**Kick-off: remote-controlled tracked slope mower**

Councils and verge contractors still send people with brushcutters onto banks where nobody stands safely. They want a tracked rotary mower that one person steers by radio from level ground. We plan to build 500 a year.

**Work**
- Cutting width is 620 mm.
- Cutting height is set from the handset, from 40 mm or lower to 130 mm or higher. The full change takes no more than 15 s.
- It mows on slopes up to 30° and climbs 45° for short stretches.
- It reaches at least 3.5 km/h on the level. Rated travel power is 1,000 W in total.
- One filling lasts an hour of ordinary mowing.
- Stones and stumps hidden in the grass must not wreck the cutter.

**Limits**
- It is at most 1,150 mm long, 1,100 mm wide and 700 mm high at every cutting height, so that it fits our customers' trailers and gates.
- Mass is at most 220 kg, ready to work.
- Mean ground pressure under the tracks is at most 15 kPa, because wet banks tear.

**Safety**
- Blade tip speed stays below 96.5 m/s (ANSI B71.1).
- A stop button on the machine, or loss of the radio signal, stops travel, height adjustment and the cutter's power.
- The machine holds itself when parked on 30°.
- Radio control works at 100 m.

**Surroundings and interfaces**
- It works outdoors in rain, dust and clippings, and is stored in unheated sheds.
- On-board electrics run at 24 V. Depots charge with their existing 24 V chargers, which have a three-pin GX16 plug.
- Wear parts must be changeable in a contractor's workshop with ordinary tools.

Processes and suppliers are open.

# The design

**What the bank asks of the machine**

I size the loads at 198 kg, the sum of my group estimates, although the nominal mass is 180 kg. On 30° the weight pulls downhill with 198 × 9.81 × sin 30° = 971 N, and on 45° with 1,373 N. Rolling resistance in grass adds about a tenth of the load on the ground. Across a 45° bank the mowing unit, about 70 kg, pushes sideways on its suspension with 486 N.

**Cutter between the tracks**

A deck ahead of the tracks would cut grass before it is rolled flat. But the tracks are 880 mm long, and with a 620 mm blade circle in front the machine passes 1,500 mm, against 1,150 allowed. So the cutter goes between the tracks.

That sets the width. The 620 mm circle sits in a deck 646 mm wide, the side plates stand 690 mm apart over their outer faces, and a 136 mm track frame on each side brings it to 962 mm. Bolt heads make it 978 mm. The price is that the tracks run outside the cut, and one of them usually rolls on uncut grass.

**The engine rides with the deck**

With the engine fixed to the frame, a belt would have to follow a spindle that moves 120 mm up and down. I put the engine on the deck instead, and the cutter straight on its crankshaft. The lift then carries 70 kg, but the cutter needs no drive belt.

The unit hangs on four cranks with 200 mm lower arms, a parallel linkage with no slides to clog. All four arms are bent alike, because the rear ones must pass under the drive shafts. They swing from 13° to 56° below horizontal, which gives cuts from 30 to 150 mm and moves the deck 83 mm fore and aft.

Each side needs 343 N × 0.195 m = 67 N·m at the highest cut. The actuator works on an 88 mm arm, about 84 mm effective there, so it pushes about 800 N of its 1,500 N. One actuator would need a cross shaft where the engine stands, so there are two, wired in parallel and tied together by the deck. Their 64 mm of travel at 6 mm/s takes 11 s.

**Blades that give way, below the speed limit**

A rigid bar would pass a stone's blow straight to the crankshaft. Two blades of 4 mm wear plate therefore swing on alloy steel bushes at 190 mm radius. The 452 cc engine is rated at 3,600 rpm, which would put the tips at 117 m/s. Its governor is set to 2,850 rpm: π × 0.62 × 2,850 / 60 = 92.5 m/s.

At that speed a blade of about 0.25 kg, centred at 0.24 m, pulls with about 5.3 kN. The bush's spigot carries this in the 8 mm carrier, and the bolt only clamps.

**Tracks and their drives**

Rubber tracks 120 mm wide with 686 mm on the ground give 1,942 N / (2 × 686 × 120 mm²) = 11.8 kPa.

A hydrostatic drive would need a pump on the moving engine, with pressure hoses across to the frame. Electric drive needs only cables there. Each side has a 500 W, 3,000 rpm motor (1.6 N·m) on a 40:1 worm reducer. At 70 % efficiency that is 45 N·m at the sprocket, and 89 N·m at the controller's 50 A limit. The sprocket's pitch radius is 105 mm, so with rolling resistance a straight climb asks 45 N·m a side at 20°, 60 at 30° and 79 at 45°. Above 20° it is short-time duty, watched by the motors' thermistors.

Eleven teeth of 60 mm pitch move 0.66 m a turn: 3 km/h at 75 rpm under rated load, and nearly 4 km/h at the 100 rpm reached on the level at 28 V.

The worm cannot be trusted to lock. Parked on 30°, it passes about 51 N·m / 40 × 0.7 = 0.9 N·m back to the motor, so each motor has a 4 N·m spring-applied brake.

A flanged bearing on the side plate locates the 25 mm C45 shaft. The sprocket runs 61 mm outboard of it. At 89 N·m the track pulls 848 N, and 848 × 61 mm gives 34 MPa of bending there, before track preload. That preload, the torque and the notch at the shaft's collar have still to be added to the sum.

Rollers and idlers run on sealed 6004 bearings. If one roller carried a whole side, 971 N would be shared by two of them. A screw moves the idler over 40 mm to tension the track.

**A frame that resists splaying**

Side plates and track frames are 4 mm S235, laser cut and folded. Open sections twist when a track is pushed sideways, so a 2 mm liner closes each rail to a box and a 2 mm floor closes each track frame. With 500 N sideways under an idler, about a quarter of the machine's weight, I estimate 6.5 mm of movement, still to be measured.

**Power, cables and stopping**

A belt from the crankshaft turns a 1,500 W generator at 4,010 rpm. At 28 V it gives 54 A, and the two motors take 50 A at rated load. Two 12 V 20 Ah gel batteries start the engine and cover the peaks.

Batteries, controller and relay board sit in a bay at the rear. Nine glands in its front wall pass the cables, and those from the mowing unit have loops for its travel. The fuel hose stays on the mowing unit and never crosses the lift.

The stop button or a lost signal opens the contactor, cuts lift and starter, sets the brakes and earths the ignition.

**Made in batches of sheet, bar and tube**

At 500 a year most steel pieces are laser cut and folded, turned or sawn, then MIG welded, with tabs and spigots to locate many of them. This asks for plain bends. Only the road wheels, 6,000 a year, justify an injection mould; they are PA6. Welded groups are powder coated, except the cranks, which are zinc plated like most of the loose turned pieces. Engine, gear motors, actuators, generator, tracks, bearings and all electrics but the relay board are bought.

**Assembly and service**

The frame is welded and coated, then takes wheels, drives and cranks. The mowing unit is built aside, raised from below and hung on four pins. Tie rods, actuators and tracks follow, then the electrics, cover, guard, batteries and lid.

To change the belt, the cutter comes off its central bolt, then the screwed shield above it, which opens a hatch in the deck, and the generator is slid forward to slacken the belt. A track comes off with the idler slack and the sprocket unbolted. Each blade is held by one bolt.

**Check against the brief**

The stronger gear motors, the cutter's brake and any front ballast or disc under the carrier called for below aren't in the model that follows yet, and all of them hold up its release.

- Cutting width 620 mm: met.
- Cutting height: met, 30 to 150 mm in 11 s.
- Mowing on 30°: stability met along the slope. To tip sideways the centre of mass would have to be about 800 mm up, above the whole machine. Grip and engine oiling there are to be tested. Missed as continuous duty straight uphill, where 60 N·m exceeds the rated 45. At the 220 kg allowed, the gear motors must give 67 N·m continuously, 2.4 N·m at the motor, and be held to 1.9 km/h on such climbs, so that they stay within 500 W each. That makes them heavier, and wider rather than longer, as the bay's wall stands close behind them. How they fit beside the lift's cables has to be worked out.
- Climbing 45°: torque open. It takes 79 of 89 N·m for short stretches, but 88 at 220 kg, so the gear motors' efficiency, taken as 70 %, has to be measured. The margin is thin: at the highest cut I estimate backward tipping at 47°, so the controller's ramp is set to 0.3 m/s². A tilt sensor on the relay board, set at 35° to ignore bumps on a 30° bank, bars steeper climbs until the deck is fully down, which the board sees when the lift's current stops at the end switches, and keeps it down there. The lowering has to happen on the bank, as at its foot the lowered deck would dig in ahead of the tracks. The margin then, with the brakes snapping on, has to be worked out and may call for front ballast. Grip, the reducer's short-time rating and engine oiling are to be tested.
- Speed: just under 4 km/h calculated; to be tested.
- Travel power: met, 2 × 500 W.
- An hour on a filling: to be tested. The tank holds 2.9 litres, and I expect about 2 litres an hour.
- Stones and stumps: the blades swing back; to be tested. Open for stumps taller than the cut: the blade bolts' heads turn 3.5 mm above it and the carrier 21 mm, and neither gives way. The blow on the crankshaft has to be worked out, and may call for a dished disc under the carrier.
- Length: met, 1,045 mm at the lowest cut, where the deck swings forward.
- Width: met, 978 mm.
- Height: met, 640 mm over the guard's crown at every cutting height. At the highest cut the fuel filter reaches 597 mm, 43 below the crown. A crown at 590 mm would leave it standing 7 mm proud, a weak spot in a roll-over.
- Mass: open. I estimate 198 kg without the changes called for here, which may add 22 kg at most; to be weighed.
- Ground pressure: met, 11.8 kPa with the full band bearing, and 13.1 at 220 kg.
- Tip speed: met at the governed 92.5 m/s. Governor overshoot is to be tested. It has 123 rpm left, where a setting of 2,950 rpm would leave only 23. The price is that the generator turns at barely its rated 4,000 rpm. Whether that still feeds both motors when the engine is loaded is to be tested.
- Stop functions: provided for travel, lift and the cutter's power; to be tested. Braking the cutter is missed: there is no clutch or blade brake, so it runs down by itself. The engine needs a flywheel brake that the stop circuit applies. Its torque and its place under the shroud have to be worked out, and its stopping time has to be measured.
- Holding on 30°: met by the brakes, 0.9 of 4 N·m each; the tracks' grip is to be tested.
- Radio at 100 m: to be tested. The aerial stands outside the steel lid. The handset to match the 2.4 GHz receiver is still to be chosen.
- Rain: the bay sheds it through a foam seal, vents and drains, but is not tight and must not be hosed. To be tested.
- Dust, clippings and unheated sheds: open. The bay's vents have filter mats and the engine's fan a screen; how soon they clog is to be tested, as is cold starting. The batteries must be stored charged, because flat ones freeze in hard frost.
- 24 V and charger plug: voltage and plug met, with a capped GX16 socket; charging with the existing chargers is open. Its line is fused at 5 A, so the depots' chargers must give less, and must start although a diode hides the batteries from them; whether the existing ones do is a question to the buyer.
- Workshop service: met for belt, tracks and blades. Open for road wheels, bearings and bushes, which are pressed in place: a way to change them with a puller or a workshop press has to be worked out and tried.

At the lowest cut the fuel cap passes only about 10 mm behind the front beam.

design.py (build123d, millimetres) builds the pieces and their assembly, and ends with product, the parts list, where each made piece names the folder of its shop programs. Its other words: bodies: what moves as one, the first standing still; joins: how the copies of a body hold; joints: a tree, each at 0 in the pose drawn; loops: pins that close a linkage; couples: gears, screws, belts and cables; cables: drawn only; order: each copy with the way it comes from, and how far; show: about six seconds of the product at work; yearly: how many are made in a year; spec: the ratings, loads, sizes and flows of such a product; drives: what moves each axis; tools: tool points with their payload. Part 1 of 4:

FILE: design.py
"""Radio-controlled tracked slope mower, mm cut. X across (+X is the mower's left), Y rearward, Z up."""
import math
from functools import cache

from build123d import *


# ---------------------------------------------------------------- catalogue units: bearing UCFL205, rod end M8, cable glands, circlips
UCFL_A = 130  # length of the flange
UCFL_W = 68  # width of the flange
UCFL_E = 99  # bolt spacing
UCFL_HOLE = 16  # bolt hole
UCFL_G = 14  # flange thickness
UCFL_HUB = 27  # height of the housing
UCFL_I = 16  # height of the bearing's middle
UCFL_BORE = 25  # shaft diameter
UCFL_SEAT = 52  # ball seat of the insert
UCFL_B = 34.1  # inner ring's length
UCFL_SHORT = 14.3  # inner ring from the middle to its short end
UCFL_BO = 17  # insert's outer ring width
UCFL_RIM = 33.7  # inner ring's outside
UCFL_GRUB = 6  # two grub screws, 120 degrees apart
UCFL_KEY = 3  # hexagon key for them
UCFL_END = 5  # grub screws from the long end
EYE_D = 8  # bore in the ball (H7)
EYE_TH = 8  # thread
EYE_B = 12  # ball width
EYE_C = 9  # eye width
EYE_HEAD = 22  # eye diameter
EYE_BALL = 15.88  # ball diameter
EYE_H = 36  # ball's centre to the end of the shank
EYE_TL = 16  # thread length
EYE_NECK = 12.5  # shank diameter
EYE_AF = 14  # hexagon across flats
EYE_HEX = 5  # hexagon length
GLANDS = {12: (15, 21, 7, 18, 5, 6), 16: (19, 23, 7, 22, 5, 8), 25: (30, 30, 9, 32, 6, 16)}  # by thread: across flats, height, thread length, the nut's flats and height, bore as tightened
CIRCLIPS = {20: (1.2, 19, 1.3, 2.6, 4, 4, 3.6, 2), 50: (2, 47, 2.15, 5.1, 6.9, 5, 6.3, 2.5)}  # DIN 471 by shaft: thickness, groove and its width, back, lugs' height and width, gap, plier holes

# ---------------------------------------------------------------- frame
PLATE_T = 4  # side plates, stays and track frames
SIDE_X = 345  # outer face of the side plates
SIDE_IN = SIDE_X - PLATE_T
RAIL_Z = 396  # top of the side plates' flanges and of the front beam
RAIL_IN = 311  # inner edge of the flanges
SIDE_FRONT, SIDE_REAR, SIDE_LOW = -442, 392, 150
SIDE_SLOT = (-210, 370)
LINER_T, LINER_LOW, LINER_HALF, LINER_HOLE, LINER_VENT = 2, 330, 230.8, 14, (-388, 365)  # the inner wall that closes each rail to a box
TENON_PLAY = 0.2  # of the tabs and spigots that locate welded pieces
BEAM_W, BEAM_H, BEAM_WALL, BEAM_R, BEAM_Y = 30, 60, 1.5, 1350, -486  # rolled tube; radius and place of its front face
TUBE_CORNER = 2.5
CROSS_W, CROSS_Z = 40, 310  # rear cross tube
STAY_Y, STAY_W = 341, 100  # two stays under it keep the tracks from splaying
BAY_T, BAY_SIDE_T = 2, 3
BAY_X = RAIL_IN - BAY_SIDE_T  # inside
BAY_FRONT, BAY_REAR, BAY_LOW = 378, 497, 243
TOP_Z = 455  # top of the cover and of the lid
LID_FRONT, LID_RIDGE, LID_SLOPE, LID_LIP = 338, 418, 40, 22
LID_EAVE = TOP_Z - (BAY_REAR + BAY_T - LID_RIDGE) * math.tan(math.radians(LID_SLOPE))
KNOB_XS, KNOB_Y = (295, 0, -295), 358
GLAND_AT = {"left lift": (12, 290, 428), "right lift": (12, -290, 428), "engine": (12, -170, 428), "generator plus": (16, 153, 428), "generator minus": (16, 0, 428),
            "starter": (16, -84, 428), "earth": (16, -122, 428), "left motor": (25, -113, 362), "right motor": (25, -161, 362)}  # thread, x and z in the bay's front wall
GASKET_T, GASKET_GAP, GASKET_W, GASKET_HOLE = 4, 3, 34, 8  # the lid's foam strip, free and squeezed
LEDGE_Z = TOP_Z - BAY_T - GASKET_GAP
VENT, VENTS = (70, 52), [(-218, 282), (-110, 325)]  # filter vents in the rear wall: behind the controller's fan, and behind the contactor
COVER_X, COVER_FRONT, COVER_REAR, COVER_RIM = 340, 42, 335, 14
COVER_GAP_X, COVER_GAP_Y = 215, 165  # the cut-out round the engine
COVER_POST_X, COVER_POST_Y, COVER_POST = 326, 55, (14, 2.5)
COVER_STUDS, BAY_LEDGE = [(150, 319), (-150, 319)], 305  # flush studs hold the cover's rear edge on the bay's ledge
COVER_POST_H = TOP_Z - BAY_T - RAIL_Z

# ---------------------------------------------------------------- guard
GUARD_W, GUARD_WALL, GUARD_Y, GUARD_TOP, ARCH_R = 30, 1.5, 446, 640, 2500  # the crown stands 43 above the fuel filter at the highest cut
GUARD_X = SIDE_X + GUARD_W / 2
ARCH_Z = GUARD_TOP - ARCH_R  # centre of the arches
CORNER_OUT = ARCH_Z + math.sqrt(ARCH_R**2 - GUARD_Y**2)
CORNER_IN = ARCH_Z + math.sqrt((ARCH_R - GUARD_W) ** 2 - (GUARD_Y - GUARD_W) ** 2)
MITRE = math.degrees(math.atan((CORNER_OUT - CORNER_IN) / GUARD_W))
ARCH_HALF = round(math.degrees(math.asin(GUARD_Y / ARCH_R)) + 0.1, 1)  # rolled so far each way, before the mitres
POST_Y, POST_TOP = GUARD_Y - GUARD_W / 2, (CORNER_OUT + CORNER_IN) / 2
FRONT_POST_Z, REAR_POST_Z = 330, 362
BAR_D, BAR_WALL, BAR_Y = 20, 1.5, 289
BAR_Z = ARCH_Z + math.sqrt((ARCH_R - GUARD_W / 2) ** 2 - BAR_Y**2)
TAB_T, TAB_Y, TAB_ZS = 5, -401, (345, 373)  # bolts of the front posts
FOOT_L, FOOT_PITCH, FOOT_Z = 72, 50, 384  # brackets of the rear posts and their bolts

# ---------------------------------------------------------------- tracks
TRACK_X, TRACK_W, PITCH, LINKS = 422, 120, 60, 34
BAND_T, CORD, LUG_H, GUIDE_H, POCKET_H = 14, 6, 16, 18, 12.5  # the steel cords lie CORD from the inner face
TEETH, TOOTH_H = 11, 12
SPROCKET_R = TEETH * PITCH / (2 * math.pi) - CORD
SPROCKET_Y, SPROCKET_Z, DISC_T = 120, 338, 12
IDLER_R, IDLER_Y, IDLER_TRAVEL = 76, -316, 40
ROLLER_R, ROLLER_YS = 58, (-115, 125, 370)
IDLER_Z, ROLLER_Z = LUG_H + BAND_T + IDLER_R, LUG_H + BAND_T + ROLLER_R
CHANNEL_W, CHANNEL_TOP, CHANNEL_LOW = 136, 174, 68
CHANNEL_X = SIDE_X + CHANNEL_W / 2
CHANNEL_NOSE, CHANNEL_TAIL, NOTCH_Y, NOTCH_W = -305, 308, -160, 96
FLOOR_T, FLOOR_LOW, FLOOR_YS = 2, 154, (-150, 300)  # a floor above the rollers closes each channel to a box, and sets its width for welding
AXLE_PLAY, AXLE_FLATS, AXLE_FLAT_L = 0.5, 22, 12  # the axles slide in between the coated cheeks, which their bolts then draw in; flats for a spanner
AXLE_D, AXLE_L, COLLAR_D, AXLE_TAP, TAP_MOUTH = 20, CHANNEL_W - 2 * PLATE_T - AXLE_PLAY, 25, 20, 11
AXLE_X, HUB_FLOAT = SIDE_X + PLATE_T, 0.3  # inner end of the axles; the end float keeps their bolts from loading the bearings
BEARING_D, BEARING_W, BEARING_SEAT = 42, 12, 41.98  # 6004-2RS in an N7 seat
BALL_D, BALL_PCD = 6.35, 31
HUB_D, HUB_BORE, ROLLER_HUB_L, IDLER_HUB_L = 54, 38, 106, 76
WHEEL_SEAT, WHEEL_Z, WHEEL_W, WHEEL_WALL, WHEEL_RIBS = 50, 25, 22, 3.5, 10  # WHEEL_Z: the wheels' inner faces, from the track's middle
ROLLER_SPAN = 98  # over a roller's two bearings
YOKE_T, YOKE_W, YOKE_BACK = 6, 94, 90  # tension yoke; its back lies YOKE_BACK behind the idler
PUSH_D, PUSH_L, PUSH_Z, PUSH_SOCKET, PUSH_SOCKET_D = 20, 186, 186, 15, 12.5
TENSION_Y, TENSION_T, TENSION_L = -20, 12, 90  # lug and bolt

# ---------------------------------------------------------------- track drives
RATIO, WORM_RISE = 40, 50  # size 050 worm reducer
BOX_X, BOX_W, BOX_HUB, BOX_PCD, BOX_PILOT = 230, 85, 92, 85, 70  # spigot 70 h8; the bracket stands 7 inside the rear deck pin's head
GUSSET_TAB = (18, 32)  # above the sprocket's axis
BRACKET_T, BRACKET_W, BRACKET_TOP, BRACKET_BORE = 5, 104, 388, BOX_PILOT + 0.1
SHAFT_D, SHAFT_COLLAR, SHAFT_FLOAT, CENTRE_HOLE = 25, 30, 3, 5  # the flanged bearing alone locates the shaft; it slides in the reducer's hollow output
KEY_W, KEY_H, KEY_SUNK, KEY_RISE, BOX_KEY_L, HUB_KEY_L = 8, 7, 4, 3.3, 50, 32  # DIN 6885
UCFL_FROM, UCFL_TO = UCFL_I - UCFL_SHORT, UCFL_I - UCFL_SHORT + UCFL_B  # ends of the inner ring
SHAFT_X = BOX_X - BOX_HUB / 2 + 1  # inner end of the shaft
DRIVE_HUB_X, DRIVE_HUB_END = SIDE_X + UCFL_TO, TRACK_X + 12
DRIVE_HUB_D, DRIVE_FLANGE_D, DRIVE_FLANGE_T, DRIVE_PILOT, DRIVE_PCD = 45, 80, 12, 40, 60
SHAFT_L = DRIVE_HUB_END - 1 - SHAFT_X
SHAFT_STEPS = (BOX_HUB - 1 + SHAFT_FLOAT, SIDE_X + UCFL_FROM - SHAFT_X)  # the collar, from the inner end
SHAFT_KEYS = ((BOX_X - SHAFT_X, BOX_KEY_L), ((DRIVE_HUB_X + DRIVE_HUB_END) / 2 - SHAFT_X, HUB_KEY_L))

# ---------------------------------------------------------------- deck lift
PIVOT_YS, PIVOT_Z, PIVOT_D, PIN_D = (-355, -20), 354, 16, 12
CRANK_X, CRANK_T, CRANK_W = 300, 8, 30
CRANK_UP, TIE_UP = 88, 60  # actuator pin and tie rod above the pivot
ARM_L, ARM_DIP, KNEE_L, KNEE_DIP = 200, 32, 140, 44  # the lower arm is cranked to pass under the drive shaft
ARM = (ARM_L * math.cos(math.radians(ARM_DIP)), -ARM_L * math.sin(math.radians(ARM_DIP)))
KNEE = (KNEE_L * math.cos(math.radians(KNEE_DIP)), -KNEE_L * math.sin(math.radians(KNEE_DIP)))
CRANK_IN, CRANK_OUT = CRANK_X - CRANK_T / 2, CRANK_X + CRANK_T / 2
BOSS_D, BOSS_L, BOSS_SPIGOT, BOSS_BORE = 30, SIDE_IN - CRANK_OUT - 1.8, 20, PIVOT_D + 0.1
CRANK_HUB_D, CRANK_HUB_L, CRANK_SPIGOT, PIVOT_BUSH_L, PIVOT_PIN_L = 32, 27, 26, 12, 80  # a bush in each end of the hub takes the side load of a bank: 23 N m a crank at 45 degrees, 10 MPa
TENON_W = 20  # tabs of the deck's lugs and of the engine plate
TIE_D, TIE_X, TIE_THREAD, TIE_IN = 8, CRANK_OUT + 1.6 + EYE_B / 2, 24, 12  # M8, screwed TIE_IN into each rod end
TIE_L = PIVOT_YS[1] - PIVOT_YS[0] - 2 * (EYE_H - TIE_IN)
LUG_T, FORK_T, FORK_PLAY = 8, 6, 1.5  # actuator lugs; the deck's forks, with room for the welding of deck and frame
LUG_XS = (CRANK_IN - FORK_PLAY - FORK_T / 2, CRANK_OUT + 1 + FORK_PLAY + FORK_T / 2)
ACT_X, ACT_Y, ACT_Z, ACT_ROD, ACT_SIDE = 324.5, -55, PIVOT_Z + CRANK_UP, 20, 40
ACT_L = ACT_Y - PIVOT_YS[0]
ACT_BOSS_L, ACT_BOSS_D, ACT_HOLE = ACT_X - ACT_ROD / 2 - CRANK_OUT - 0.2, 20, 8.2  # welded bosses carry the screws close to the eyes
CUT_Z, CUT_LOW, CUT_HIGH = 90, 30, 150  # cutting height as drawn, least and most

# ---------------------------------------------------------------- deck, engine and cutter
DECK_T, DECK_X, DECK_Z, DECK_LOW, DECK_FRONT, DECK_REAR, DECK_LIP = 3, 323, 185, 82, -466, 292, 19
FLAPS, FLAP_PITCH, FLAP_W, FLAP_T, FLAP_CURL, FLAP_H = 7, 91, 87, 2, 4.5, 78
HINGE_Y, HINGE_Z, HINGE_D, HINGE_L = -463, 158, 8, 672
SKIRT_T, SKIRT_W, SKIRT_XS, SKIRT_Z = 4, 620, (-280, -140, 0, 140, 280), 112  # it lies behind the steel rear wall, which ends 8 below the blades
SKIRT_TOP, SKIRT_LOW, SKIRT_HOLE = 12, DECK_LOW - 16 - SKIRT_Z, 6.6  # from the screws; 16 hang free, 27 behind the blade circle
ENGINE_Y, ENGINE_Z, ENGINE_PCD, ENGINE_RPM = -45, 235, 254, 2850  # governed so: the blade tips run at 92.5 m/s, under the 96.5 of ANSI B71.1
RISER_X, RISER_FRONT, RISER_REAR, RISER_T, RISER_TAB_YS = 116, -175, 268, 3, (-100, 200)
CRANKSHAFT_D, CRANKSHAFT_KEY, SHOULDER_Z, CRANKSHAFT_L = 25.4, 6.35, 229, 80  # 1 inch shaft, 1/4 inch key
CRANKSHAFT_WAY = 15.6  # floor of the hubs' keyway, from the axis
SHIELD_T, SHIELD_RS, SHIELD_EDGE, HATCH_W = 1.5, (155, 84), 10, 120  # the belt is changed through this hatch
BELT_Z, BELT_C, BELT_W, BELT_H, BELT_TOP = 209, 235, 13, 8, 3.3  # cogged V-belt AX-710
PULLEY_D, SMALL_PULLEY_D, PULLEY_W, PULLEY_HUB, GROOVE_H = 100, 71, 20, 45, 11
GROOVE_FLANK = math.tan(math.radians(34 / 2))  # ISO 4183, section A, to 118 across
PULLEY_Z = BELT_Z - PULLEY_W / 2
GEN_Y, GEN_D, GEN_EARS, GEN_SHAFT, GEN_SHOULDER_Z = ENGINE_Y + BELT_C, 120, 160, 17, 223
CUT_D, BLADE_R, BLADE_W, BLADE_T, BLADE_STEP = 620, 190, 60, 4, 16  # BLADE_R: the blades' pivots
CARRIER_T, CARRIER_W, CARRIER_PILOT, CARRIER_PCD = 8, 70, 36, 62
BLADE_HUB_D, BLADE_FLANGE_D, BLADE_FLANGE_T, SPIGOT_L = 45, 80, 12, CARRIER_T - 0.5
BLADE_BUSH_D, BLADE_BUSH_L, BLADE_BUSH_HEAD, BLADE_BUSH_SEAT = 24, 4.8, 34, 17  # its spigot in the carrier takes the blade's pull of 5.3 kN, and the bolt only clamps
BLADE_BUSH_T = 5  # its head
CARRIER_Z = CUT_Z + BLADE_STEP + BLADE_T + 0.8
BLADE_HUB_L = PULLEY_Z - CARRIER_Z - CARRIER_T + SPIGOT_L
CUTTER_WASHER = (11.5, 44, 6)
BLADE_WASHER = (13, 35, 5)  # DIN 6340, hardened: it bridges the bush's seat under the nut
BLADE_TIP = math.sqrt((CUT_D / 2) ** 2 - (BLADE_W / 2) ** 2) - BLADE_R
BLADE_EDGE, BLADE_BEVEL, BLADE_LAND = 66, 25, 0.5  # where the edge begins, its angle and its thickness
TANK_X, TANK_D, TANK_WALL, TANK_FRONT, TANK_L, TANK_END, TANK_ROUND = 216, 89, 2, -408, 350, 18, 12
TANK_FOOT_T, TANK_FOOT_PITCH, TANK_FOOT_YS = 6, 70, (-362, -100)
TANK_Z = DECK_Z + TANK_FOOT_T + TANK_D / 2
HOOD_W, HOOD_TOP, HOOD_YS, HOOD_R, TANK_PORT = 76, 310, (-374, -66), 3, 50  # the box on the tube: 2.9 litres in all
NECK_Y, NECK_D, NECK_BORE, NECK_Z, NECK_L = -332, 50, 42, HOOD_TOP - 4, 120  # at the lowest cut the cap swings down behind the front beam
NECK_THREAD, NECK_PITCH, NECK_THREAD_L, NECK_SHOULDER, NECK_RELIEF = 48, 2, 16, 20, 45.2  # M48 x 2
PICKUP_Y, PICKUP_D, PICKUP_WALL, PICKUP_Z, PICKUP_L = TANK_FRONT + TANK_L / 2, 8, 1.5, 198, 127  # midway, so that it draws uphill and downhill

# ---------------------------------------------------------------- electrics
FLOOR_Z = BAY_LOW + BAY_T
BATTERY, BATTERY_XS, BATTERY_Y = (181, 77, 167), (210, 20), 419
CLAMP_T, CLAMP_X, CLAMP_Y, CLAMP_Z = 3, sum(BATTERY_XS) / 2, 426, FLOOR_Z + BATTERY[2]
FUSE_XS, FUSE_PITCH, FUSE_FOOT = (252, 168), 64, 5.5  # main fuse, generator's fuse
BOARD_FUSE_X, BOARD_FUSE_Z = -108, 318
CONTROL_X, CONTROL_Y, CONTROL, CONTROL_FEET = -218, 436, (148, 94, 55), (162, 60)
CONTACTOR_X, CONTACTOR_Y, CONTACTOR_FEET = -101, 428, 74
STRIP_X, STRIP_H = CONTROL_X + 57, 10  # the controller's terminal strip
BOARD, BOARD_T, BOARD_HOLES, BOARD_X, BOARD_Z = (104, 84), 1.6, (94, 74), CONTROL_X - 19, FLOOR_Z + CONTROL[2] + 10
BOARD_ROWS = {-34: ("radio", "right lift", "left lift", "engine", "supply"), 34: ("meter", "switch", "stop", "contactor", "controller")}
BOARD_PLUGS = {name: (x, y) for (y, names), xs in zip(BOARD_ROWS.items(), ((-34, -22, -10, 18, 35), (-32, -16, 0, 16, 32))) for name, x in zip(names, xs)} | {"charge": (-43, 14)}
RECEIVER_X, RECEIVER_Z = -269, 385
PANEL_DOWN = 70  # the controls, down the lid's slope from its ridge
STOP_X, SWITCH_X, SOCKET_X, METER_X, AERIAL_X, METER = -110, -160, -200, -255, -294, (46, 27)

UP = (Align.CENTER, Align.CENTER, Align.MIN)
DOWN = (Align.CENTER, Align.CENTER, Align.MAX)
CUT = Mode.SUBTRACT
SIDES = (1, -1)  # copy 1 is on the left, copy 2 on the right


# ================================================================ sketches that recur
def outline(points, plane=Plane.XY):
    """A polygon through (u, v), or (u, v, radius) for a round corner."""
    with BuildSketch(plane) as sketch:
        Polygon(*[p[:2] for p in points], align=None)
        for u, v, radius in [p for p in points if len(p) > 2]:
            fillet(sketch.vertices().sort_by_distance((u, v, 0))[0], radius)
    return sketch.sketch


def bent(points, t, r, plane):
    """The section of a sheet: one face runs through points, the metal lies to its left, and r is the inside radius."""
    ways = [(Vector(b) - Vector(a)).normalized() for a, b in zip(points, points[1:])]
    face, back = [], []
    for k, p in enumerate(points):
        a, b = ways[max(k - 1, 0)], ways[min(k, len(ways) - 1)]
        q = Vector(p) + Vector(-a.Y - b.Y, a.X + b.X) * (t / (1 + a.dot(b)))
        radii = ((), ()) if a is b else ((r + t,), (r,)) if a.cross(b).Z > 0 else ((r,), (r + t,))
        face.append((*p, *radii[0]))
        back.append((q.X, q.Y, *radii[1]))
    return outline(face + back[::-1], plane)


def half(points):
    """Half the section (radius, z) of a round piece."""
    return outline(points, Plane.XZ)


def sleeve(d, bore, length, edge=0.5):
    return [(bore / 2 + edge, 0), (d / 2 - edge, 0), (d / 2, edge), (d / 2, length - edge), (d / 2 - edge, length), (bore / 2 + edge, length), (bore / 2, length - edge), (bore / 2, edge)]


def box_tube(w, h, wall, plane):
    with BuildSketch(plane) as sketch:
        RectangleRounded(w, h, TUBE_CORNER)
        RectangleRounded(w - 2 * wall, h - 2 * wall, TUBE_CORNER - wall, mode=CUT)
    return sketch.sketch


def circles(d, places, plane=Plane.XY):
    with BuildSketch(plane) as sketch:
        with Locations(*places):
            Circle(d / 2)
    return sketch.sketch


def ring(pcd, count=4, start=45, at=(0, 0)):
    return [(at[0] + pcd / 2 * math.cos(a), at[1] + pcd / 2 * math.sin(a)) for a in (math.radians(start + k * 360 / count) for k in range(count))]


def grid(dx, dy, at=(0, 0)):
    return [(at[0] + i * dx / 2, at[1] + j * dy / 2) for i in SIDES for j in SIDES]


def block(x, y, z, r=0, edge=0):
    """A box between the limits x, y and z, with upright corners of radius r and a top edge of radius edge."""
    with BuildPart() as part:
        extrude(outline([(u, v, r)[: 3 if r else 2] for u, v in ((x[0], y[0]), (x[1], y[0]), (x[1], y[1]), (x[0], y[1]))], Plane.XY.offset(z[0])), z[1] - z[0])
        if edge:
            fillet(part.edges().group_by(Axis.Z)[-1], edge)
    return part.part


def round_tube(d, wall, length):
    with BuildPart() as part:
        Cylinder(d / 2, length, align=UP)
        Cylinder(d / 2 - wall, length, align=UP, mode=CUT)
    return part.part


def tap_hole(d, pitch, thread, drilled):
    """Half the section of a blind tapped hole that goes down from z = 0."""
    core = round(d - pitch, 1) / 2
    return [(0, 0), (TAP_MOUTH / 2, 0), (d / 2, (d - TAP_MOUTH) / 2), (d / 2, -thread), (core, -thread), (core, -drilled), (0, -drilled - core * math.tan(math.radians(20)))]


# ================================================================ frame
@cache
def make_left_side_plate():
    drive, bend_z, flange_y = (SPROCKET_Y, SPROCKET_Z), RAIL_Z - 2 * PLATE_T, -411
    with BuildPart() as part:
        with BuildSketch(Plane.YZ.offset(-PLATE_T)):
            add(outline([(SIDE_FRONT, bend_z), (SIDE_FRONT, 326, 4), (-172, 288, 25), (-172, 222, 25), (-312, 222, 20), (-312, SIDE_LOW, 10), (STAY_Y + 6, SIDE_LOW), (STAY_Y + 6, 266, 20), (SIDE_REAR, 290, 20), (SIDE_REAR, bend_z)]))
            with Locations(SIDE_SLOT):
                RectangleRounded(32, 9, 2, mode=CUT)
            add(circles(BOSS_SPIGOT + TENON_PLAY, [(y, PIVOT_Z) for y in PIVOT_YS]), mode=CUT)
            add(circles(10.5, [(TAB_Y, z) for z in TAB_ZS]), mode=CUT)  # weld nuts M8
            with Locations(*[(SPROCKET_Y + k * (BRACKET_W + BRACKET_T) / 2, SPROCKET_Z + sum(GUSSET_TAB) / 2) for k in SIDES]):  # the gussets' tabs
                Rectangle(BRACKET_T + TENON_PLAY, GUSSET_TAB[1] - GUSSET_TAB[0] + TENON_PLAY, mode=CUT)
            add(circles(36, [drive]), mode=CUT)  # drive shaft
            add(circles(13.5, ring(UCFL_E, 2, 0, drive)), mode=CUT)  # flange bearing
            add(circles(15, ring(BOX_PCD, at=drive)), mode=CUT)  # access to the reducer's screws
        extrude(amount=PLATE_T)
        flange = bent([(0, bend_z - 1), (0, RAIL_Z), (RAIL_IN - SIDE_X, RAIL_Z)], PLATE_T, PLATE_T, Plane.XZ.offset(-SIDE_REAR))
        extrude(flange, SIDE_REAR - flange_y)
        extrude(outline([(-2 * PLATE_T - 1, flange_y), (RAIL_IN - SIDE_X, flange_y), (RAIL_IN - SIDE_X, flange_y - 7)], Plane.XY.offset(RAIL_Z)), -PLATE_T)  # follows the beam
        extrude(circles(10.5, [(COVER_POST_X - SIDE_X, COVER_POST_Y)], Plane.XY.offset(RAIL_Z)), -PLATE_T, mode=CUT)  # weld nut M8
    return part.part


def make_right_side_plate():
    with BuildPart() as part:
        add(make_left_side_plate())
        mirror(about=Plane.YZ, mode=Mode.REPLACE)
    return part.part


def make_rail_liner():
    """Symmetric about the middle between the pivots, so that it serves on both sides; the side plate's inner face is x = 0."""
    x, middle = RAIL_IN - SIDE_IN, sum(PIVOT_YS) / 2
    with BuildPart() as part:
        extrude(bent([(x, RAIL_Z - PLATE_T), (x, LINER_LOW), (0, LINER_LOW)], LINER_T, LINER_T, Plane.XZ), LINER_HALF, both=True)
        with BuildSketch(Plane.YZ.offset(x)):
            add(circles(BOSS_D + TENON_PLAY, [(y - middle, PIVOT_Z) for y in PIVOT_YS]))
            add(circles(LINER_HOLE, [(s * (LINER_VENT[0] - middle), LINER_VENT[1]) for s in SIDES]))
        extrude(amount=LINER_T, mode=CUT)
    return part.part


def make_front_beam():
    with BuildPart() as part:
        revolve(box_tube(BEAM_W, BEAM_H, BEAM_WALL, Plane.YZ.shift_origin((0, BEAM_W / 2, 0))), Axis((0, BEAM_R, 0), (0, 0, 1)))
        Box(2 * SIDE_IN, 400, 2 * BEAM_H, mode=Mode.INTERSECT)
    return part.part


def make_cross_tube():
    with BuildPart() as part:
        extrude(box_tube(CROSS_W, CROSS_W, BEAM_WALL, Plane.YZ), SIDE_IN, both=True)
    return part.part


def make_frame_stay():
    """It ties the side plate and the track frame to the cross tube; the side plate's inner face is x = 0."""
    top, low, step = CROSS_Z - CROSS_W / 2, CHANNEL_LOW + 2, SIDE_LOW - 0.5
    with BuildPart() as part:
        extrude(outline([(0, top), (-STAY_W, top), (-STAY_W, top - 10, 10), (-18, low, 8), (PLATE_T, low), (PLATE_T, step), (0, step)], Plane.XZ), PLATE_T / 2, both=True)
    return part.part


def make_track_frame():
    w, bend_z = CHANNEL_W / 2, CHANNEL_TOP - 2 * PLATE_T
    nose, tail = IDLER_Y - 58, ROLLER_YS[-1] + 22
    with BuildPart() as part:
        extrude(bent([(w, CHANNEL_LOW), (w, CHANNEL_TOP), (-w, CHANNEL_TOP), (-w, CHANNEL_LOW)], PLATE_T, PLATE_T, Plane.XZ), 400, both=True)
        side = [(CHANNEL_NOSE, CHANNEL_TOP + 1), (CHANNEL_NOSE, bend_z - 1), (nose, 138, 45), (nose, CHANNEL_LOW, 14), (tail, CHANNEL_LOW, 12), (tail, 100, 20), (CHANNEL_TAIL, bend_z - 1), (CHANNEL_TAIL, CHANNEL_TOP + 1)]
        extrude(outline(side, Plane.YZ), CHANNEL_W, both=True, mode=Mode.INTERSECT)
        add(block((-NOTCH_W / 2, NOTCH_W / 2), (nose, NOTCH_Y), (bend_z, CHANNEL_TOP), 8), mode=CUT)
        with BuildSketch(Plane.YZ):
            with Locations((IDLER_Y, IDLER_Z)):
                SlotCenterToCenter(IDLER_TRAVEL + 12, 11)
            add(circles(11, [(y, ROLLER_Z) for y in ROLLER_YS]))
        extrude(amount=CHANNEL_W, both=True, mode=CUT)
    return part.part


def make_channel_floor():
    """A lip at each end stands against the channel's top."""
    (front, rear), top, w, bend = FLOOR_YS, CHANNEL_TOP - PLATE_T, CHANNEL_W / 2 - PLATE_T, 2 * FLOOR_T + 1
    with BuildPart() as part:
        extrude(bent([(front, top), (front, FLOOR_LOW), (rear, FLOOR_LOW), (rear, top)], FLOOR_T, FLOOR_T, Plane.YZ), w - PLATE_T - 1, both=True)
        add(block((-w, w), (front + bend, rear - bend), (FLOOR_LOW, FLOOR_LOW + FLOOR_T)))
    return part.part


def make_tension_lug():
    low = CHANNEL_TOP - PUSH_Z
    with BuildPart() as part:
        extrude(outline([(-16, low), (16, low), (16, 15, 15), (-16, 15, 15)]), TENSION_T)
        Cylinder(6, 3 * TENSION_T, mode=CUT)  # M12
    return part.part


def make_actuator_lug():
    with BuildPart() as part:
        extrude(outline([(-18, -66, 3), (18, -66, 3), (16, 16, 14), (-16, 16, 14)], Plane.YZ), LUG_T / 2, both=True)
        extrude(circles(ACT_HOLE, [(0, 0)], Plane.YZ), LUG_T, both=True, mode=CUT)
    return part.part


def spigoted(d, spigot, bore, start, step, end):
    """Half the section of a sleeve whose spigot runs from start to step."""
    return [(bore / 2 + 0.5, start), (spigot / 2 - 0.5, start), (spigot / 2, start + 0.5), (spigot / 2, step), (d / 2, step), *sleeve(d, bore, end)[3:7], (bore / 2, start + 0.5)]


PIVOT_BOSS = spigoted(BOSS_D, BOSS_SPIGOT, BOSS_BORE, 0.5 - PLATE_T, 0, BOSS_L)


def make_pivot_boss():
    with BuildPart() as part:
        revolve(half(PIVOT_BOSS))
    return part.part


def make_drive_bracket(bored=True):
    top, reach = BRACKET_TOP - SPROCKET_Z, SIDE_IN - BOX_X - BOX_W / 2
    with BuildPart() as part:
        extrude(bent([(reach, top), (0, top), (0, -BRACKET_W / 2)], BRACKET_T, BRACKET_T, Plane.XZ), BRACKET_W / 2, both=True)
        fillet(part.edges().filter_by(Axis.X).group_by(Axis.Z)[0], 30)
        extrude(circles(BRACKET_BORE if bored else BRACKET_BORE - 12, [(0, 0)], Plane.YZ), BRACKET_T, mode=CUT)
        extrude(circles(9, ring(BOX_PCD), Plane.YZ), BRACKET_T, mode=CUT)
    return part.part


def make_drive_gusset():
    """One on each edge of the bracket; it clears the rear crank and a socket on the bearing's nuts."""
    top, reach = BRACKET_TOP - SPROCKET_Z, SIDE_IN - BOX_X - BOX_W / 2
    tab = [(reach + out, GUSSET_TAB[k]) for out, k in ((0, 0), (PLATE_T - 0.5, 0), (PLATE_T - 0.5, 1), (0, 1))]
    with BuildPart() as part:
        extrude(outline([(0, -3), (6, -3), (20, 15, 8), (reach, 15), *tab, (reach, top), (0, top, 2 * BRACKET_T)], Plane.XZ), BRACKET_T / 2, both=True)
    return part.part


def make_bay_front():
    top = LEDGE_Z
    with BuildPart() as part:
        extrude(bent([(BAY_FRONT + BAY_T, FLOOR_Z), (BAY_FRONT + BAY_T, top), (BAY_LEDGE, top)], BAY_T, BAY_T, Plane.YZ), BAY_X, both=True)
        extrude(circles(8.7, [(x, KNOB_Y) for x in KNOB_XS], Plane.XY.offset(top)), -BAY_T, mode=CUT)  # clinch nuts M6
        extrude(circles(6.6, COVER_STUDS, Plane.XY.offset(top)), -BAY_T, mode=CUT)
        for d, x, z in GLAND_AT.values():
            extrude(circles(d + 0.5, [(x, z)], Plane.XZ.offset(-BAY_FRONT)), -BAY_T, mode=CUT)  # with room for the powder coat
    return part.part


GASKET_CORNERS = [(s * BAY_X, k * GASKET_W / 2) for s, k in ((-1, -1), (1, -1), (1, 1), (-1, 1))]


def make_lid_gasket():
    with BuildPart() as part:
        extrude(outline(GASKET_CORNERS), GASKET_T)
        extrude(circles(GASKET_HOLE, [(x, 0) for x in KNOB_XS]), GASKET_T, mode=CUT)
    return part.part


CONTROL_SCREWS = grid(*CONTROL_FEET, (CONTROL_X, CONTROL_Y))
CONTACTOR_SCREWS = [(CONTACTOR_X, CONTACTOR_Y + s * CONTACTOR_FEET / 2) for s in SIDES]


def make_bay_tray():
    with BuildPart() as part:
        extrude(bent([(BAY_FRONT, BAY_LOW), (BAY_REAR, BAY_LOW), (BAY_REAR, round(LID_EAVE) - 4)], BAY_T, BAY_T, Plane.YZ), BAY_X, both=True)
        extrude(circles(5.5, CONTROL_SCREWS + CONTACTOR_SCREWS, Plane.XY.offset(BAY_LOW)), BAY_T, mode=CUT)
        extrude(circles(9, [(CLAMP_X, CLAMP_Y)], Plane.XY.offset(BAY_LOW)), BAY_T, mode=CUT)
        extrude(circles(8, [(x, BAY_REAR - 14) for x in KNOB_XS], Plane.XY.offset(BAY_LOW)), BAY_T, mode=CUT)  # drains
        with BuildSketch(Plane.XZ.offset(-BAY_REAR)):
            with Locations(*VENTS):
                Rectangle(VENT[0] + 0.2, VENT[1] + 0.2)
        extrude(amount=BAY_T, mode=CUT)
    return part.part


def make_bay_side():
    lid = [(BAY_REAR, LID_EAVE - 1.5), (LID_RIDGE - 0.8, TOP_Z - BAY_T, 4), (BAY_FRONT, TOP_Z - BAY_T)]  # the lid stops on this edge
    with BuildPart() as part:
        extrude(outline([(BAY_FRONT, BAY_LOW), (BAY_REAR, BAY_LOW, 4), *lid], Plane.YZ), BAY_SIDE_T / 2, both=True)
        extrude(circles(9, [(POST_Y + s * FOOT_PITCH / 2, FOOT_Z) for s in SIDES], Plane.YZ), BAY_SIDE_T, both=True, mode=CUT)
    return part.part


def panel(x):
    """A place on the lid's slope, z out of it."""
    return Pos(x, LID_RIDGE, TOP_Z) * Rot(-LID_SLOPE, 0, 0) * Pos(0, PANEL_DOWN, 0)


def make_bay_lid():
    rear = BAY_REAR + BAY_T
    with BuildPart() as part:
        extrude(bent([(rear, LID_EAVE - LID_LIP), (rear, LID_EAVE), (LID_RIDGE, TOP_Z), (LID_FRONT, TOP_Z)], BAY_T, BAY_T, Plane.YZ), RAIL_IN + 2, both=True)
        extrude(circles(6.6, [(x, KNOB_Y) for x in KNOB_XS], Plane.XY.offset(TOP_Z)), -BAY_T, mode=CUT)
        with BuildSketch(Plane(panel(0))):
            for x, d in ((STOP_X, 22.3), (SWITCH_X, 20.2), (SOCKET_X, 16.2), (AERIAL_X, 8.5)):
                add(circles(d, [(x, 0)]))
            with Locations((METER_X, 0)):
                Rectangle(METER[0] + 0.2, METER[1] + 0.2)
        extrude(amount=-BAY_T, mode=CUT)
    return part.part


def make_top_cover():
    x, bend, low = COVER_X, 2 * BAY_T, TOP_Z - COVER_RIM
    front, rim_end = COVER_FRONT + bend, COVER_REAR - 36
    with BuildPart() as part:
        plan = [(COVER_GAP_X, front), (x - bend, front), (x - bend, rim_end), (x - 30, COVER_REAR, 12)]
        gap = [(-COVER_GAP_X, COVER_GAP_Y, 20), (COVER_GAP_X, COVER_GAP_Y, 20)]
        extrude(outline(plan + [(-p[0], *p[1:]) for p in plan[::-1]] + gap, Plane.XY.offset(TOP_Z)), -BAY_T)
        side_rim = extrude(bent([(x, low), (x, TOP_Z), (x - bend - 1, TOP_Z)], BAY_T, BAY_T, Plane.XZ.offset(-rim_end)), rim_end - front - 1)
        front_rim = extrude(bent([(front + 1, TOP_Z), (COVER_FRONT, TOP_Z), (COVER_FRONT, low)], BAY_T, BAY_T, Plane.YZ.offset(COVER_GAP_X)), x - bend - 1 - COVER_GAP_X)
        mirror([side_rim, front_rim], Plane.YZ)
        extrude(circles(9, [(s * COVER_POST_X, COVER_POST_Y) for s in SIDES], Plane.XY.offset(TOP_Z)), -BAY_T, mode=CUT)
        extrude(circles(6, COVER_STUDS, Plane.XY.offset(TOP_Z)), -BAY_T, mode=CUT)
    return part.part


def make_cover_post():
    return round_tube(*COVER_POST, COVER_POST_H)


# ================================================================ guard
def make_guard_arch():
    """The crown's top is the origin."""
    with BuildPart() as part:
        roll = Axis((0, 0, -ARCH_R), (1, 0, 0))
        revolve(box_tube(GUARD_W, GUARD_W, GUARD_WALL, Plane.XZ.shift_origin((0, 0, -GUARD_W / 2))).rotate(roll, -ARCH_HALF), roll, 2 * ARCH_HALF)
        reach = 40 * math.tan(math.radians(MITRE))
        low, high = POST_TOP - GUARD_TOP - reach, POST_TOP - GUARD_TOP + 2 * reach
        extrude(outline([(40 - POST_Y, low), (POST_Y - 40, low), (POST_Y + 80, high), (-POST_Y - 80, high)], Plane.YZ), GUARD_W, both=True, mode=Mode.INTERSECT)
    return part.part


def guard_post(foot):
    """Its mitre rises toward +y."""
    with BuildPart() as part:
        extrude(box_tube(GUARD_W, GUARD_W, GUARD_WALL, Plane.XY), POST_TOP - foot + GUARD_W)
        split(bisect_by=Plane(Pos(0, 0, POST_TOP - foot) * Rot(MITRE, 0, 0)), keep=Keep.BOTTOM)
    return part.part


def make_front_post():
    return guard_post(FRONT_POST_Z)


def make_rear_post():
    return guard_post(REAR_POST_Z)


def make_guard_bar():
    return round_tube(BAR_D, BAR_WALL, 2 * SIDE_X)


def make_post_tab():
    weld = GUARD_W - GUARD_Y
    with BuildPart() as part:
        extrude(outline([(weld, FRONT_POST_Z + 2), (TAB_Y + 13, FRONT_POST_Z + 2, 10), (TAB_Y + 13, 386, 10), (weld, 386)], Plane.YZ), TAB_T / 2, both=True)
        extrude(circles(9, [(TAB_Y, z) for z in TAB_ZS], Plane.YZ), TAB_T, both=True, mode=CUT)
    return part.part


def make_post_bracket():
    reach, rise = SIDE_X + GUARD_W - RAIL_IN, FOOT_Z - REAR_POST_Z
    with BuildPart() as part:
        extrude(bent([(0, rise + 13), (0, -PLATE_T), (reach, -PLATE_T)], PLATE_T, PLATE_T, Plane.XZ), FOOT_L / 2, both=True)
        fillet(part.edges().filter_by(Axis.X).group_by(Axis.Z)[-1], 10)
        chamfer(part.edges().filter_by(Axis.Z).group_by(Axis.X)[-1], 19)
        extrude(circles(9, [(s * FOOT_PITCH / 2, rise) for s in SIDES], Plane.YZ), PLATE_T, mode=CUT)
        extrude(circles(6, [(GUARD_X - RAIL_IN, 0)]), -PLATE_T, mode=CUT)  # drains the guard
    return part.part


def make_tube_plug():
    inside = GUARD_W / 2 - GUARD_WALL
    with BuildPart() as part:
        add(block((-GUARD_W / 2, GUARD_W / 2), (-GUARD_W / 2, GUARD_W / 2), (0, 4), TUBE_CORNER, 1.6))
        add(block((-inside, inside), (-inside, inside), (-13, 0), TUBE_CORNER - GUARD_WALL))
        add(block((3 - inside, inside - 3), (3 - inside, inside - 3), (-13, 0)), mode=CUT)
    return part.part


# ================================================================ tracks and wheels
TRACK_WHEELS = [(SPROCKET_Y, SPROCKET_Z, SPROCKET_R), (IDLER_Y, IDLER_Z, IDLER_R), (ROLLER_YS[-1], ROLLER_Z, ROLLER_R)]
RUN_NORMALS = []  # the outward direction of the run from each wheel to the next, in radians from +Y
for (y0, z0, r0), (y1, z1, r1) in zip(TRACK_WHEELS, TRACK_WHEELS[1:] + TRACK_WHEELS[:1]):
    RUN_NORMALS.append(math.atan2(z1 - z0, y1 - y0) - math.acos((r0 - r1) / math.hypot(y1 - y0, z1 - z0)))
WRAPS = [(RUN_NORMALS[k - 1], (RUN_NORMALS[k] - RUN_NORMALS[k - 1]) % math.tau) for k in range(3)]
FIRST_POCKET = 22  # along the cords from where the track meets the sprocket
PHASE = math.degrees(WRAPS[0][0] + FIRST_POCKET / (SPROCKET_R + CORD)) % (360 / TEETH)  # a tooth's angle from +Y


def track_line(out):
    """The arcs and runs of the line that lies out from the track's inner face."""
    at = lambda wheel, a: Vector(0, wheel[0] + (wheel[2] + out) * math.cos(a), wheel[1] + (wheel[2] + out) * math.sin(a))
    edges = []
    for k, (wheel, (start, wrap)) in enumerate(zip(TRACK_WHEELS, WRAPS)):
        edges.append(Edge.make_three_point_arc(at(wheel, start), at(wheel, start + wrap / 2), at(wheel, start + wrap)))
        edges.append(Edge.make_line(at(wheel, start + wrap), at(TRACK_WHEELS[(k + 1) % 3], start + wrap)))
    return edges


def link_places(offset):
    """One place a link on the track's inner face: x across, y along, z outward."""
    edges = track_line(CORD)
    pitch, places = sum(e.length for e in edges) / LINKS, []
    for link in range(LINKS):
        s, k = (FIRST_POCKET + (link + offset) * pitch) % (pitch * LINKS), 0
        while s > edges[k].length:
            s, k = s - edges[k].length, k + 1
        point, way = edges[k] @ (s / edges[k].length), edges[k] % (s / edges[k].length)
        out = way.cross(Vector(1, 0, 0))
        places.append(Plane(point - out * CORD, x_dir=(-1, 0, 0), z_dir=out).location)
    return places


def make_track():
    """Rubber track 120 x 60 x 34: chevron lugs outside, two rows of guide lugs and the sprocket's pockets inside."""
    foot = [(59.5, -26), (59.5, -5), (37, 11), (35, 24), (17, 24), (17, 14), (10, 14), (10, -5), (33, -13)]
    tread = [(56, -19), (56, -10), (33, 5), (31, 19), (22, 19), (21, 9), (13, 9), (13, 0), (34, -7)]
    with BuildPart() as lug:
        loft([outline(foot, Plane.XY.offset(BAND_T - 5)), outline(tread, Plane.XY.offset(BAND_T + LUG_H))], ruled=True)
        with Locations(*[(x, 0, BAND_T + LUG_H) for x in (25, 35, 42)]):  # ribbed tread
            Box(1.5, PITCH, 1.6, mode=CUT)
        split(bisect_by=Plane(Pos(TRACK_W / 2, 0, BAND_T + 6) * Rot(0, 32, 0)), keep=Keep.BOTTOM)
        mirror(about=Plane.YZ)
    with BuildPart() as guide:
        loft([outline(grid(12, 26, (16, 0))[:2] + grid(12, 26, (16, 0))[:1:-1], Plane.XY.offset(3)), outline(grid(6, 10, (16, 0))[:2] + grid(6, 10, (16, 0))[:1:-1], Plane.XY.offset(-GUIDE_H))], ruled=True)
        mirror(about=Plane.YZ)
    with BuildPart() as pocket:  # its skin is slit crosswise, so that mud is pressed out
        add(block((-9, 9), (-14, 14), (-4, POCKET_H - 1)))
        with Locations(*[Pos(0, 0, BAND_T) * Rot(0, 0, s * 30) for s in SIDES]):
            Box(2, 26, 8)
    with BuildPart() as part:
        extrude(Face(Wire(track_line(BAND_T)), [Wire(track_line(0))]), TRACK_W / 2, both=True)
        with Locations(*link_places(0)):
            add(pocket.part, mode=CUT)
            add([block((x, x + 49), (-0.6, 0.6), (BAND_T - 0.8, BAND_T + 1)) for x in (-61, 12)], mode=CUT)  # the mould's seams
        with Locations(*link_places(0.5)):
            add([*lug.solids(), *guide.solids(), block((-9, 9), (-9, 9), (BAND_T - 2, BAND_T + 3))])
        add(block((-TRACK_W, TRACK_W), (-500, 500), (-10, 0)), mode=CUT)
    return part.part


SPROCKET_BOLTS = ring(DRIVE_PCD, start=0)


def make_sprocket():
    """A tooth points to +y."""
    tip = SPROCKET_R + TOOTH_H - 2
    with BuildPart() as part:
        with BuildSketch():
            Circle(SPROCKET_R)
            with PolarLocations(0, TEETH):
                add(outline([(-14, SPROCKET_R - 4), (14, SPROCKET_R - 4), (7, tip, 3), (-7, tip, 3)]))
            with PolarLocations(0, 4, 45):
                add(outline([(50, -14, 8), (76, -38, 8), (88, 0, 40), (76, 38, 8), (50, 14, 8)]).scale(0.94, about=(0, 0, 0)), mode=CUT)
            add(circles(DRIVE_PILOT + 0.3, [(0, 0)]), mode=CUT)
            add(circles(9, SPROCKET_BOLTS), mode=CUT)
        extrude(amount=DISC_T / 2, both=True)
    return part.part


def keyway(width, to):
    return outline([(-width / 2, 0), (width / 2, 0), (width / 2, to), (-width / 2, to)])


DRIVE_HUB_L, DRIVE_FACE = DRIVE_HUB_END - DRIVE_HUB_X, TRACK_X - DISC_T / 2 - DRIVE_HUB_X
SPROCKET_HUB = [(SHAFT_D / 2 + 0.5, 0), (DRIVE_HUB_D / 2 - 1, 0), (DRIVE_HUB_D / 2, 1), (DRIVE_HUB_D / 2, DRIVE_FACE - DRIVE_FLANGE_T), (DRIVE_FLANGE_D / 2 - 1, DRIVE_FACE - DRIVE_FLANGE_T),
                (DRIVE_FLANGE_D / 2, DRIVE_FACE - DRIVE_FLANGE_T + 1), (DRIVE_FLANGE_D / 2, DRIVE_FACE), (DRIVE_PILOT / 2, DRIVE_FACE), (DRIVE_PILOT / 2, DRIVE_HUB_L - 1), (DRIVE_PILOT / 2 - 1, DRIVE_HUB_L),
                (SHAFT_D / 2 + 0.5, DRIVE_HUB_L), (SHAFT_D / 2, DRIVE_HUB_L - 0.5), (SHAFT_D / 2, 0.5)]


def make_sprocket_hub():
    with BuildPart() as part:
        revolve(half(SPROCKET_HUB))
        extrude(keyway(KEY_W, SHAFT_D / 2 + KEY_RISE), DRIVE_HUB_L, mode=CUT)
        extrude(circles(8, SPROCKET_BOLTS), DRIVE_HUB_L, mode=CUT)  # M8
    return part.part


def stepped(steps, length):
    """Half the section of a shaft with chamfered ends; steps: (diameter, from z)."""
    points = [(0, 0), (steps[0][0] / 2 - 1, 0), (steps[0][0] / 2, 1)]
    for (before, _), (d, z) in zip(steps, steps[1:]):
        points += [(before / 2, z), (d / 2, z)]
    return points + [(steps[-1][0] / 2, length - 1), (steps[-1][0] / 2 - 1, length), (0, length)]


def tapped_shaft(section, *ends):
    """A shaft with an M10 hole at each of these places."""
    with BuildPart() as part:
        revolve(half(section))
        hole = revolve(half(tap_hole(10, 1.5, AXLE_TAP, AXLE_TAP + 6)), mode=Mode.PRIVATE)
        with Locations(*ends):
            add(hole, mode=CUT)
    return part.part


DRIVE_SHAFT = stepped([(SHAFT_D - 0.02, 0), (SHAFT_COLLAR, SHAFT_STEPS[0]), (SHAFT_D - 0.02, SHAFT_STEPS[1])], SHAFT_L)


def make_drive_shaft():
    with BuildPart() as part:
        add(tapped_shaft(DRIVE_SHAFT, Pos(0, 0, SHAFT_L)))
        Cone(CENTRE_HOLE / 2, 0, CENTRE_HOLE / 2, align=UP, mode=CUT)
        with BuildSketch(Plane.XZ.offset(KEY_SUNK - SHAFT_D / 2)):
            for z, length in SHAFT_KEYS:
                with Locations((0, z)):
                    SlotOverall(length, KEY_W, rotation=90)
        extrude(amount=-KEY_H, mode=CUT)
    return part.part


ROLLER_AXLE, IDLER_AXLE = (stepped([(COLLAR_D, 0), (AXLE_D - 0.01, TRACK_X - span / 2 - HUB_FLOAT - AXLE_X)], AXLE_L) for span in (ROLLER_SPAN, IDLER_HUB_L))
AXLE_CLIP_Z, WHEEL_CLIP_Z = TRACK_X + ROLLER_SPAN / 2 - AXLE_X, WHEEL_Z + WHEEL_W  # where their circlips' grooves begin


def clip_groove(shaft, z):
    """The section of a DIN 471 groove from z up."""
    _, groove, width, *_ = CIRCLIPS[shaft]
    return half([(groove / 2, z), (shaft / 2 + 0.5, z), (shaft / 2 + 0.5, z + width), (groove / 2, z + width)])


def axle(section):
    with BuildPart() as part:
        add(tapped_shaft(section, Pos(0, 0, AXLE_L), Rot(180, 0, 0)))
        with Locations(*[(0, s * (AXLE_FLATS / 2 + 2), 0) for s in SIDES]):
            Box(COLLAR_D, 4, AXLE_FLAT_L, align=UP, mode=CUT)
    return part.part


def make_roller_axle():
    with BuildPart() as part:
        add(axle(ROLLER_AXLE))
        revolve(clip_groove(AXLE_D, AXLE_CLIP_Z), mode=CUT)
    return part.part


def make_idler_axle():
    return axle(IDLER_AXLE)


IDLER_SPACER = sleeve(COLLAR_D, AXLE_D + 0.2, AXLE_X + AXLE_L - TRACK_X - IDLER_HUB_L / 2, 0.3)


def make_idler_spacer():
    with BuildPart() as part:
        revolve(half(IDLER_SPACER))
    return part.part


def hub_section(length, span, outside):
    """A hub with a 6004 seat in each end, span over both bearings; outside: its outline from the middle up."""
    end, seat = length / 2, span / 2 - BEARING_W
    upper = outside + [(BEARING_SEAT / 2 + 0.5, end), (BEARING_SEAT / 2, end - 0.5), (BEARING_SEAT / 2, seat), (HUB_BORE / 2, seat)]
    return upper + [(r, -z) for r, z in upper[::-1]]


WHEEL_GRIP = WHEEL_SEAT / 2 + 0.05

ROLLER_HUB = hub_section(ROLLER_HUB_L, ROLLER_SPAN, [(HUB_D / 2, WHEEL_Z), (WHEEL_GRIP, WHEEL_Z), (WHEEL_GRIP, ROLLER_HUB_L / 2 - 1), (WHEEL_GRIP - 0.5, ROLLER_HUB_L / 2)])
IDLER_HUB = hub_section(IDLER_HUB_L, IDLER_HUB_L, [(HUB_D / 2, IDLER_HUB_L / 2 - 1), (HUB_D / 2 - 1, IDLER_HUB_L / 2)])


def make_roller_hub():
    """Both wheel seats are knurled; a circlip outside each wheel takes the guide lugs' side load (950 N in a rut, 2 MPa on the nylon)."""
    with BuildPart() as part:
        revolve(half(ROLLER_HUB))
        groove = revolve(clip_groove(WHEEL_SEAT, WHEEL_CLIP_Z), mode=CUT)
        mirror(groove, Plane.XY, mode=CUT)
    return part.part


def make_idler_hub():
    with BuildPart() as part:
        revolve(half(IDLER_HUB))
    return part.part


def road_wheel(bore):
    """Moulded, its smooth face up and its ribbed side open toward z = 0."""
    draft, web = WHEEL_W * math.tan(math.radians(0.6)), WHEEL_W - WHEEL_WALL
    hub, rim = WHEEL_SEAT / 2 + WHEEL_WALL - 0.3, ROLLER_R - WHEEL_WALL + 0.3
    with BuildPart(mode=Mode.PRIVATE) as pocket:  # between two ribs
        revolve(half([(hub - draft, 0), (hub, web), (rim - draft, web), (rim, 0)]), revolution_arc=360 / WHEEL_RIBS)
        for angle in (0, 360 / WHEEL_RIBS):
            extrude(outline([(-0.8, -1), (0.8, -1), (1.1, web + 1), (-1.1, web + 1)], Plane.YZ.rotated((0, 0, angle))), ROLLER_R, mode=CUT)
        fillet(pocket.edges().filter_by(lambda edge: edge.center().Z > 1), 1)
    with BuildPart() as part:
        revolve(half([(bore[0] / 2, 0), (ROLLER_R, 0), (ROLLER_R - draft, WHEEL_W, 4), (bore[1] / 2, WHEEL_W)]))
        with PolarLocations(0, WHEEL_RIBS):
            add(pocket.part, mode=CUT)
    return part.part


def make_road_wheel():
    return road_wheel((WHEEL_SEAT, WHEEL_SEAT))


def make_idler_disc():
    with BuildPart() as part:
        with BuildSketch():
            Circle(IDLER_R)
            Circle(HUB_D / 2 + 0.15, mode=CUT)
            add(circles(26, ring(104, 6, 0)), mode=CUT)
        extrude(amount=DISC_T / 2, both=True)
    return part.part


def make_tension_yoke():
    """The idler's axis is x."""
    w, back, rod, jaw = YOKE_W / 2, YOKE_BACK, PUSH_Z - IDLER_Z, COLLAR_D / 2 + 0.1
    with BuildPart() as part:
        extrude(bent([(w, -12), (w, back), (-w, back), (-w, -12)], YOKE_T, YOKE_T, Plane.XY.offset(-24)), 84)
        extrude(outline([(-12, -24, 5), (20, -24, 20), (back - 16, 12), (back + 1, 12), (back + 1, 60), (back - 30, 60, 15), (10, 24, 20), (-12, 24, 5)], Plane.YZ), YOKE_W, both=True, mode=Mode.INTERSECT)
        extrude(outline([(-20, -jaw), (jaw - 0.1, -jaw, jaw - 0.05), (jaw - 0.1, jaw, jaw - 0.05), (-20, jaw)], Plane.YZ), YOKE_W, both=True, mode=CUT)
        with BuildSketch(Plane.XZ.offset(-back)):
            add(outline([(-32, 60), (32, 60), (24, rod + 18, 14), (-24, rod + 18, 14)]))
            add(circles(PUSH_D + 0.3, [(0, rod)]), mode=CUT)
        extrude(amount=YOKE_T)
    return part.part


PUSH_ROD = stepped([(PUSH_D, 0)], PUSH_L)[:-1] + [(PUSH_SOCKET_D / 2, PUSH_L), (PUSH_SOCKET_D / 2, PUSH_L - PUSH_SOCKET), (0, PUSH_L - PUSH_SOCKET)]


def make_push_rod():
    with BuildPart() as part:
        revolve(half(PUSH_ROD))
    return part.part


# ================================================================ track drives (bought)
BOX_HALF, WORM_R, WORM_WHEEL_R, MOTOR_Y, MOTOR_L = 60, 13, 37, 80, 125
BRAKE_D, BRAKE_L = 87, 36  # spring-applied brake on the motor's rear end
LEAD_OUT, LEAD_END = 56, 44  # where the cable leaves the terminal box: from the motor's axis, and from its flange


def make_reducer_case():
    """The output's axis is x, and the worm lies above it along y."""
    w = BOX_W / 2
    with BuildPart() as part:
        extrude(outline([(-BOX_HALF, -BOX_HALF, 8), (BOX_HALF, -BOX_HALF, 8), (BOX_HALF, 84, 8), (-BOX_HALF, 84, 8)], Plane.YZ), w - 6, both=True)
        with Locations(*[(0, y, 84) for y in range(-40, 41, 16)], *[(0, y, -BOX_HALF) for y in range(-40, 41, 16)]):  # cooling ribs
            Box(BOX_W, 9, 12, mode=CUT)
        extrude(circles(100, [(0, 0)], Plane.YZ), w, both=True)
        extrude(circles(BOX_PILOT, [(0, 0)], Plane.YZ), w + 2.5, both=True)
        extrude(circles(72, [(0, WORM_RISE)], Plane.XZ), -MOTOR_Y)
        extrude(circles(2 * WORM_WHEEL_R + 4, [(0, 0)], Plane.YZ), 14, both=True, mode=CUT)
        extrude(circles(40.06, [(0, 0)], Plane.YZ), BOX_W, both=True, mode=CUT)
        extrude(circles(2 * WORM_R + 4, [(0, WORM_RISE)], Plane.XZ), 32, both=True, mode=CUT)
        extrude(circles(17.06, [(0, WORM_RISE)], Plane.XZ.offset(50)), -50 - MOTOR_Y, mode=CUT)
        for s in SIDES:
            extrude(circles(8, ring(BOX_PCD), Plane.YZ.offset(s * w)), -s * 14, mode=CUT)  # M8
    return part.part


def make_worm_wheel():
    with BuildPart() as part:
        Cylinder(20, BOX_HUB)
        Cylinder(WORM_WHEEL_R - 0.2, 27.8)
        Cylinder(SHAFT_D / 2, BOX_HUB, mode=CUT)
        extrude(keyway(KEY_W, SHAFT_D / 2 + KEY_RISE), BOX_HUB, both=True, mode=CUT)
    return part.part


def make_drive_motor():
    with BuildPart() as part:
        extrude(outline([(-43, -43, 14), (43, -43, 14), (43, 43, 14), (-43, 43, 14)]), MOTOR_L)
        chamfer(part.edges().group_by(Axis.Z)[-1], 3)
        with PolarLocations(43, 4):
            with Locations(*[(0, y, MOTOR_L / 2) for y in range(-21, 22, 7)]):  # cooling fins
                Box(8, 3.5, MOTOR_L - 36, mode=CUT)
        add(block((38, LEAD_OUT + 12), (-18, 18), (4, LEAD_END), 3))  # terminal box
        revolve(half([(0, MOTOR_L), (BRAKE_D / 2 - 4, MOTOR_L), (BRAKE_D / 2, MOTOR_L + 4), (BRAKE_D / 2, MOTOR_L + BRAKE_L, 3), (0, MOTOR_L + BRAKE_L)]))
        revolve(half([(0, 0), (8.53, 0), (8.53, 16), (23, 16), (23, 101), (8.53, 101), (8.53, 114), (0, 114)]), mode=CUT)
    return part.part


def make_motor_rotor():
    """Rotor, shaft and worm; the motor's flange is at z = 0."""
    with BuildPart() as part:
        revolve(half([(0, -MOTOR_Y - 49.9), (8.5, -MOTOR_Y - 49.9), (8.5, -MOTOR_Y - 30), (WORM_R, -MOTOR_Y - 30), (WORM_R, 30 - MOTOR_Y), (8.5, 30 - MOTOR_Y), (8.5, 18), (22.5, 18), (22.5, 99), (8.5, 99), (8.5, 113.9), (0, 113.9)]))
    return part.part
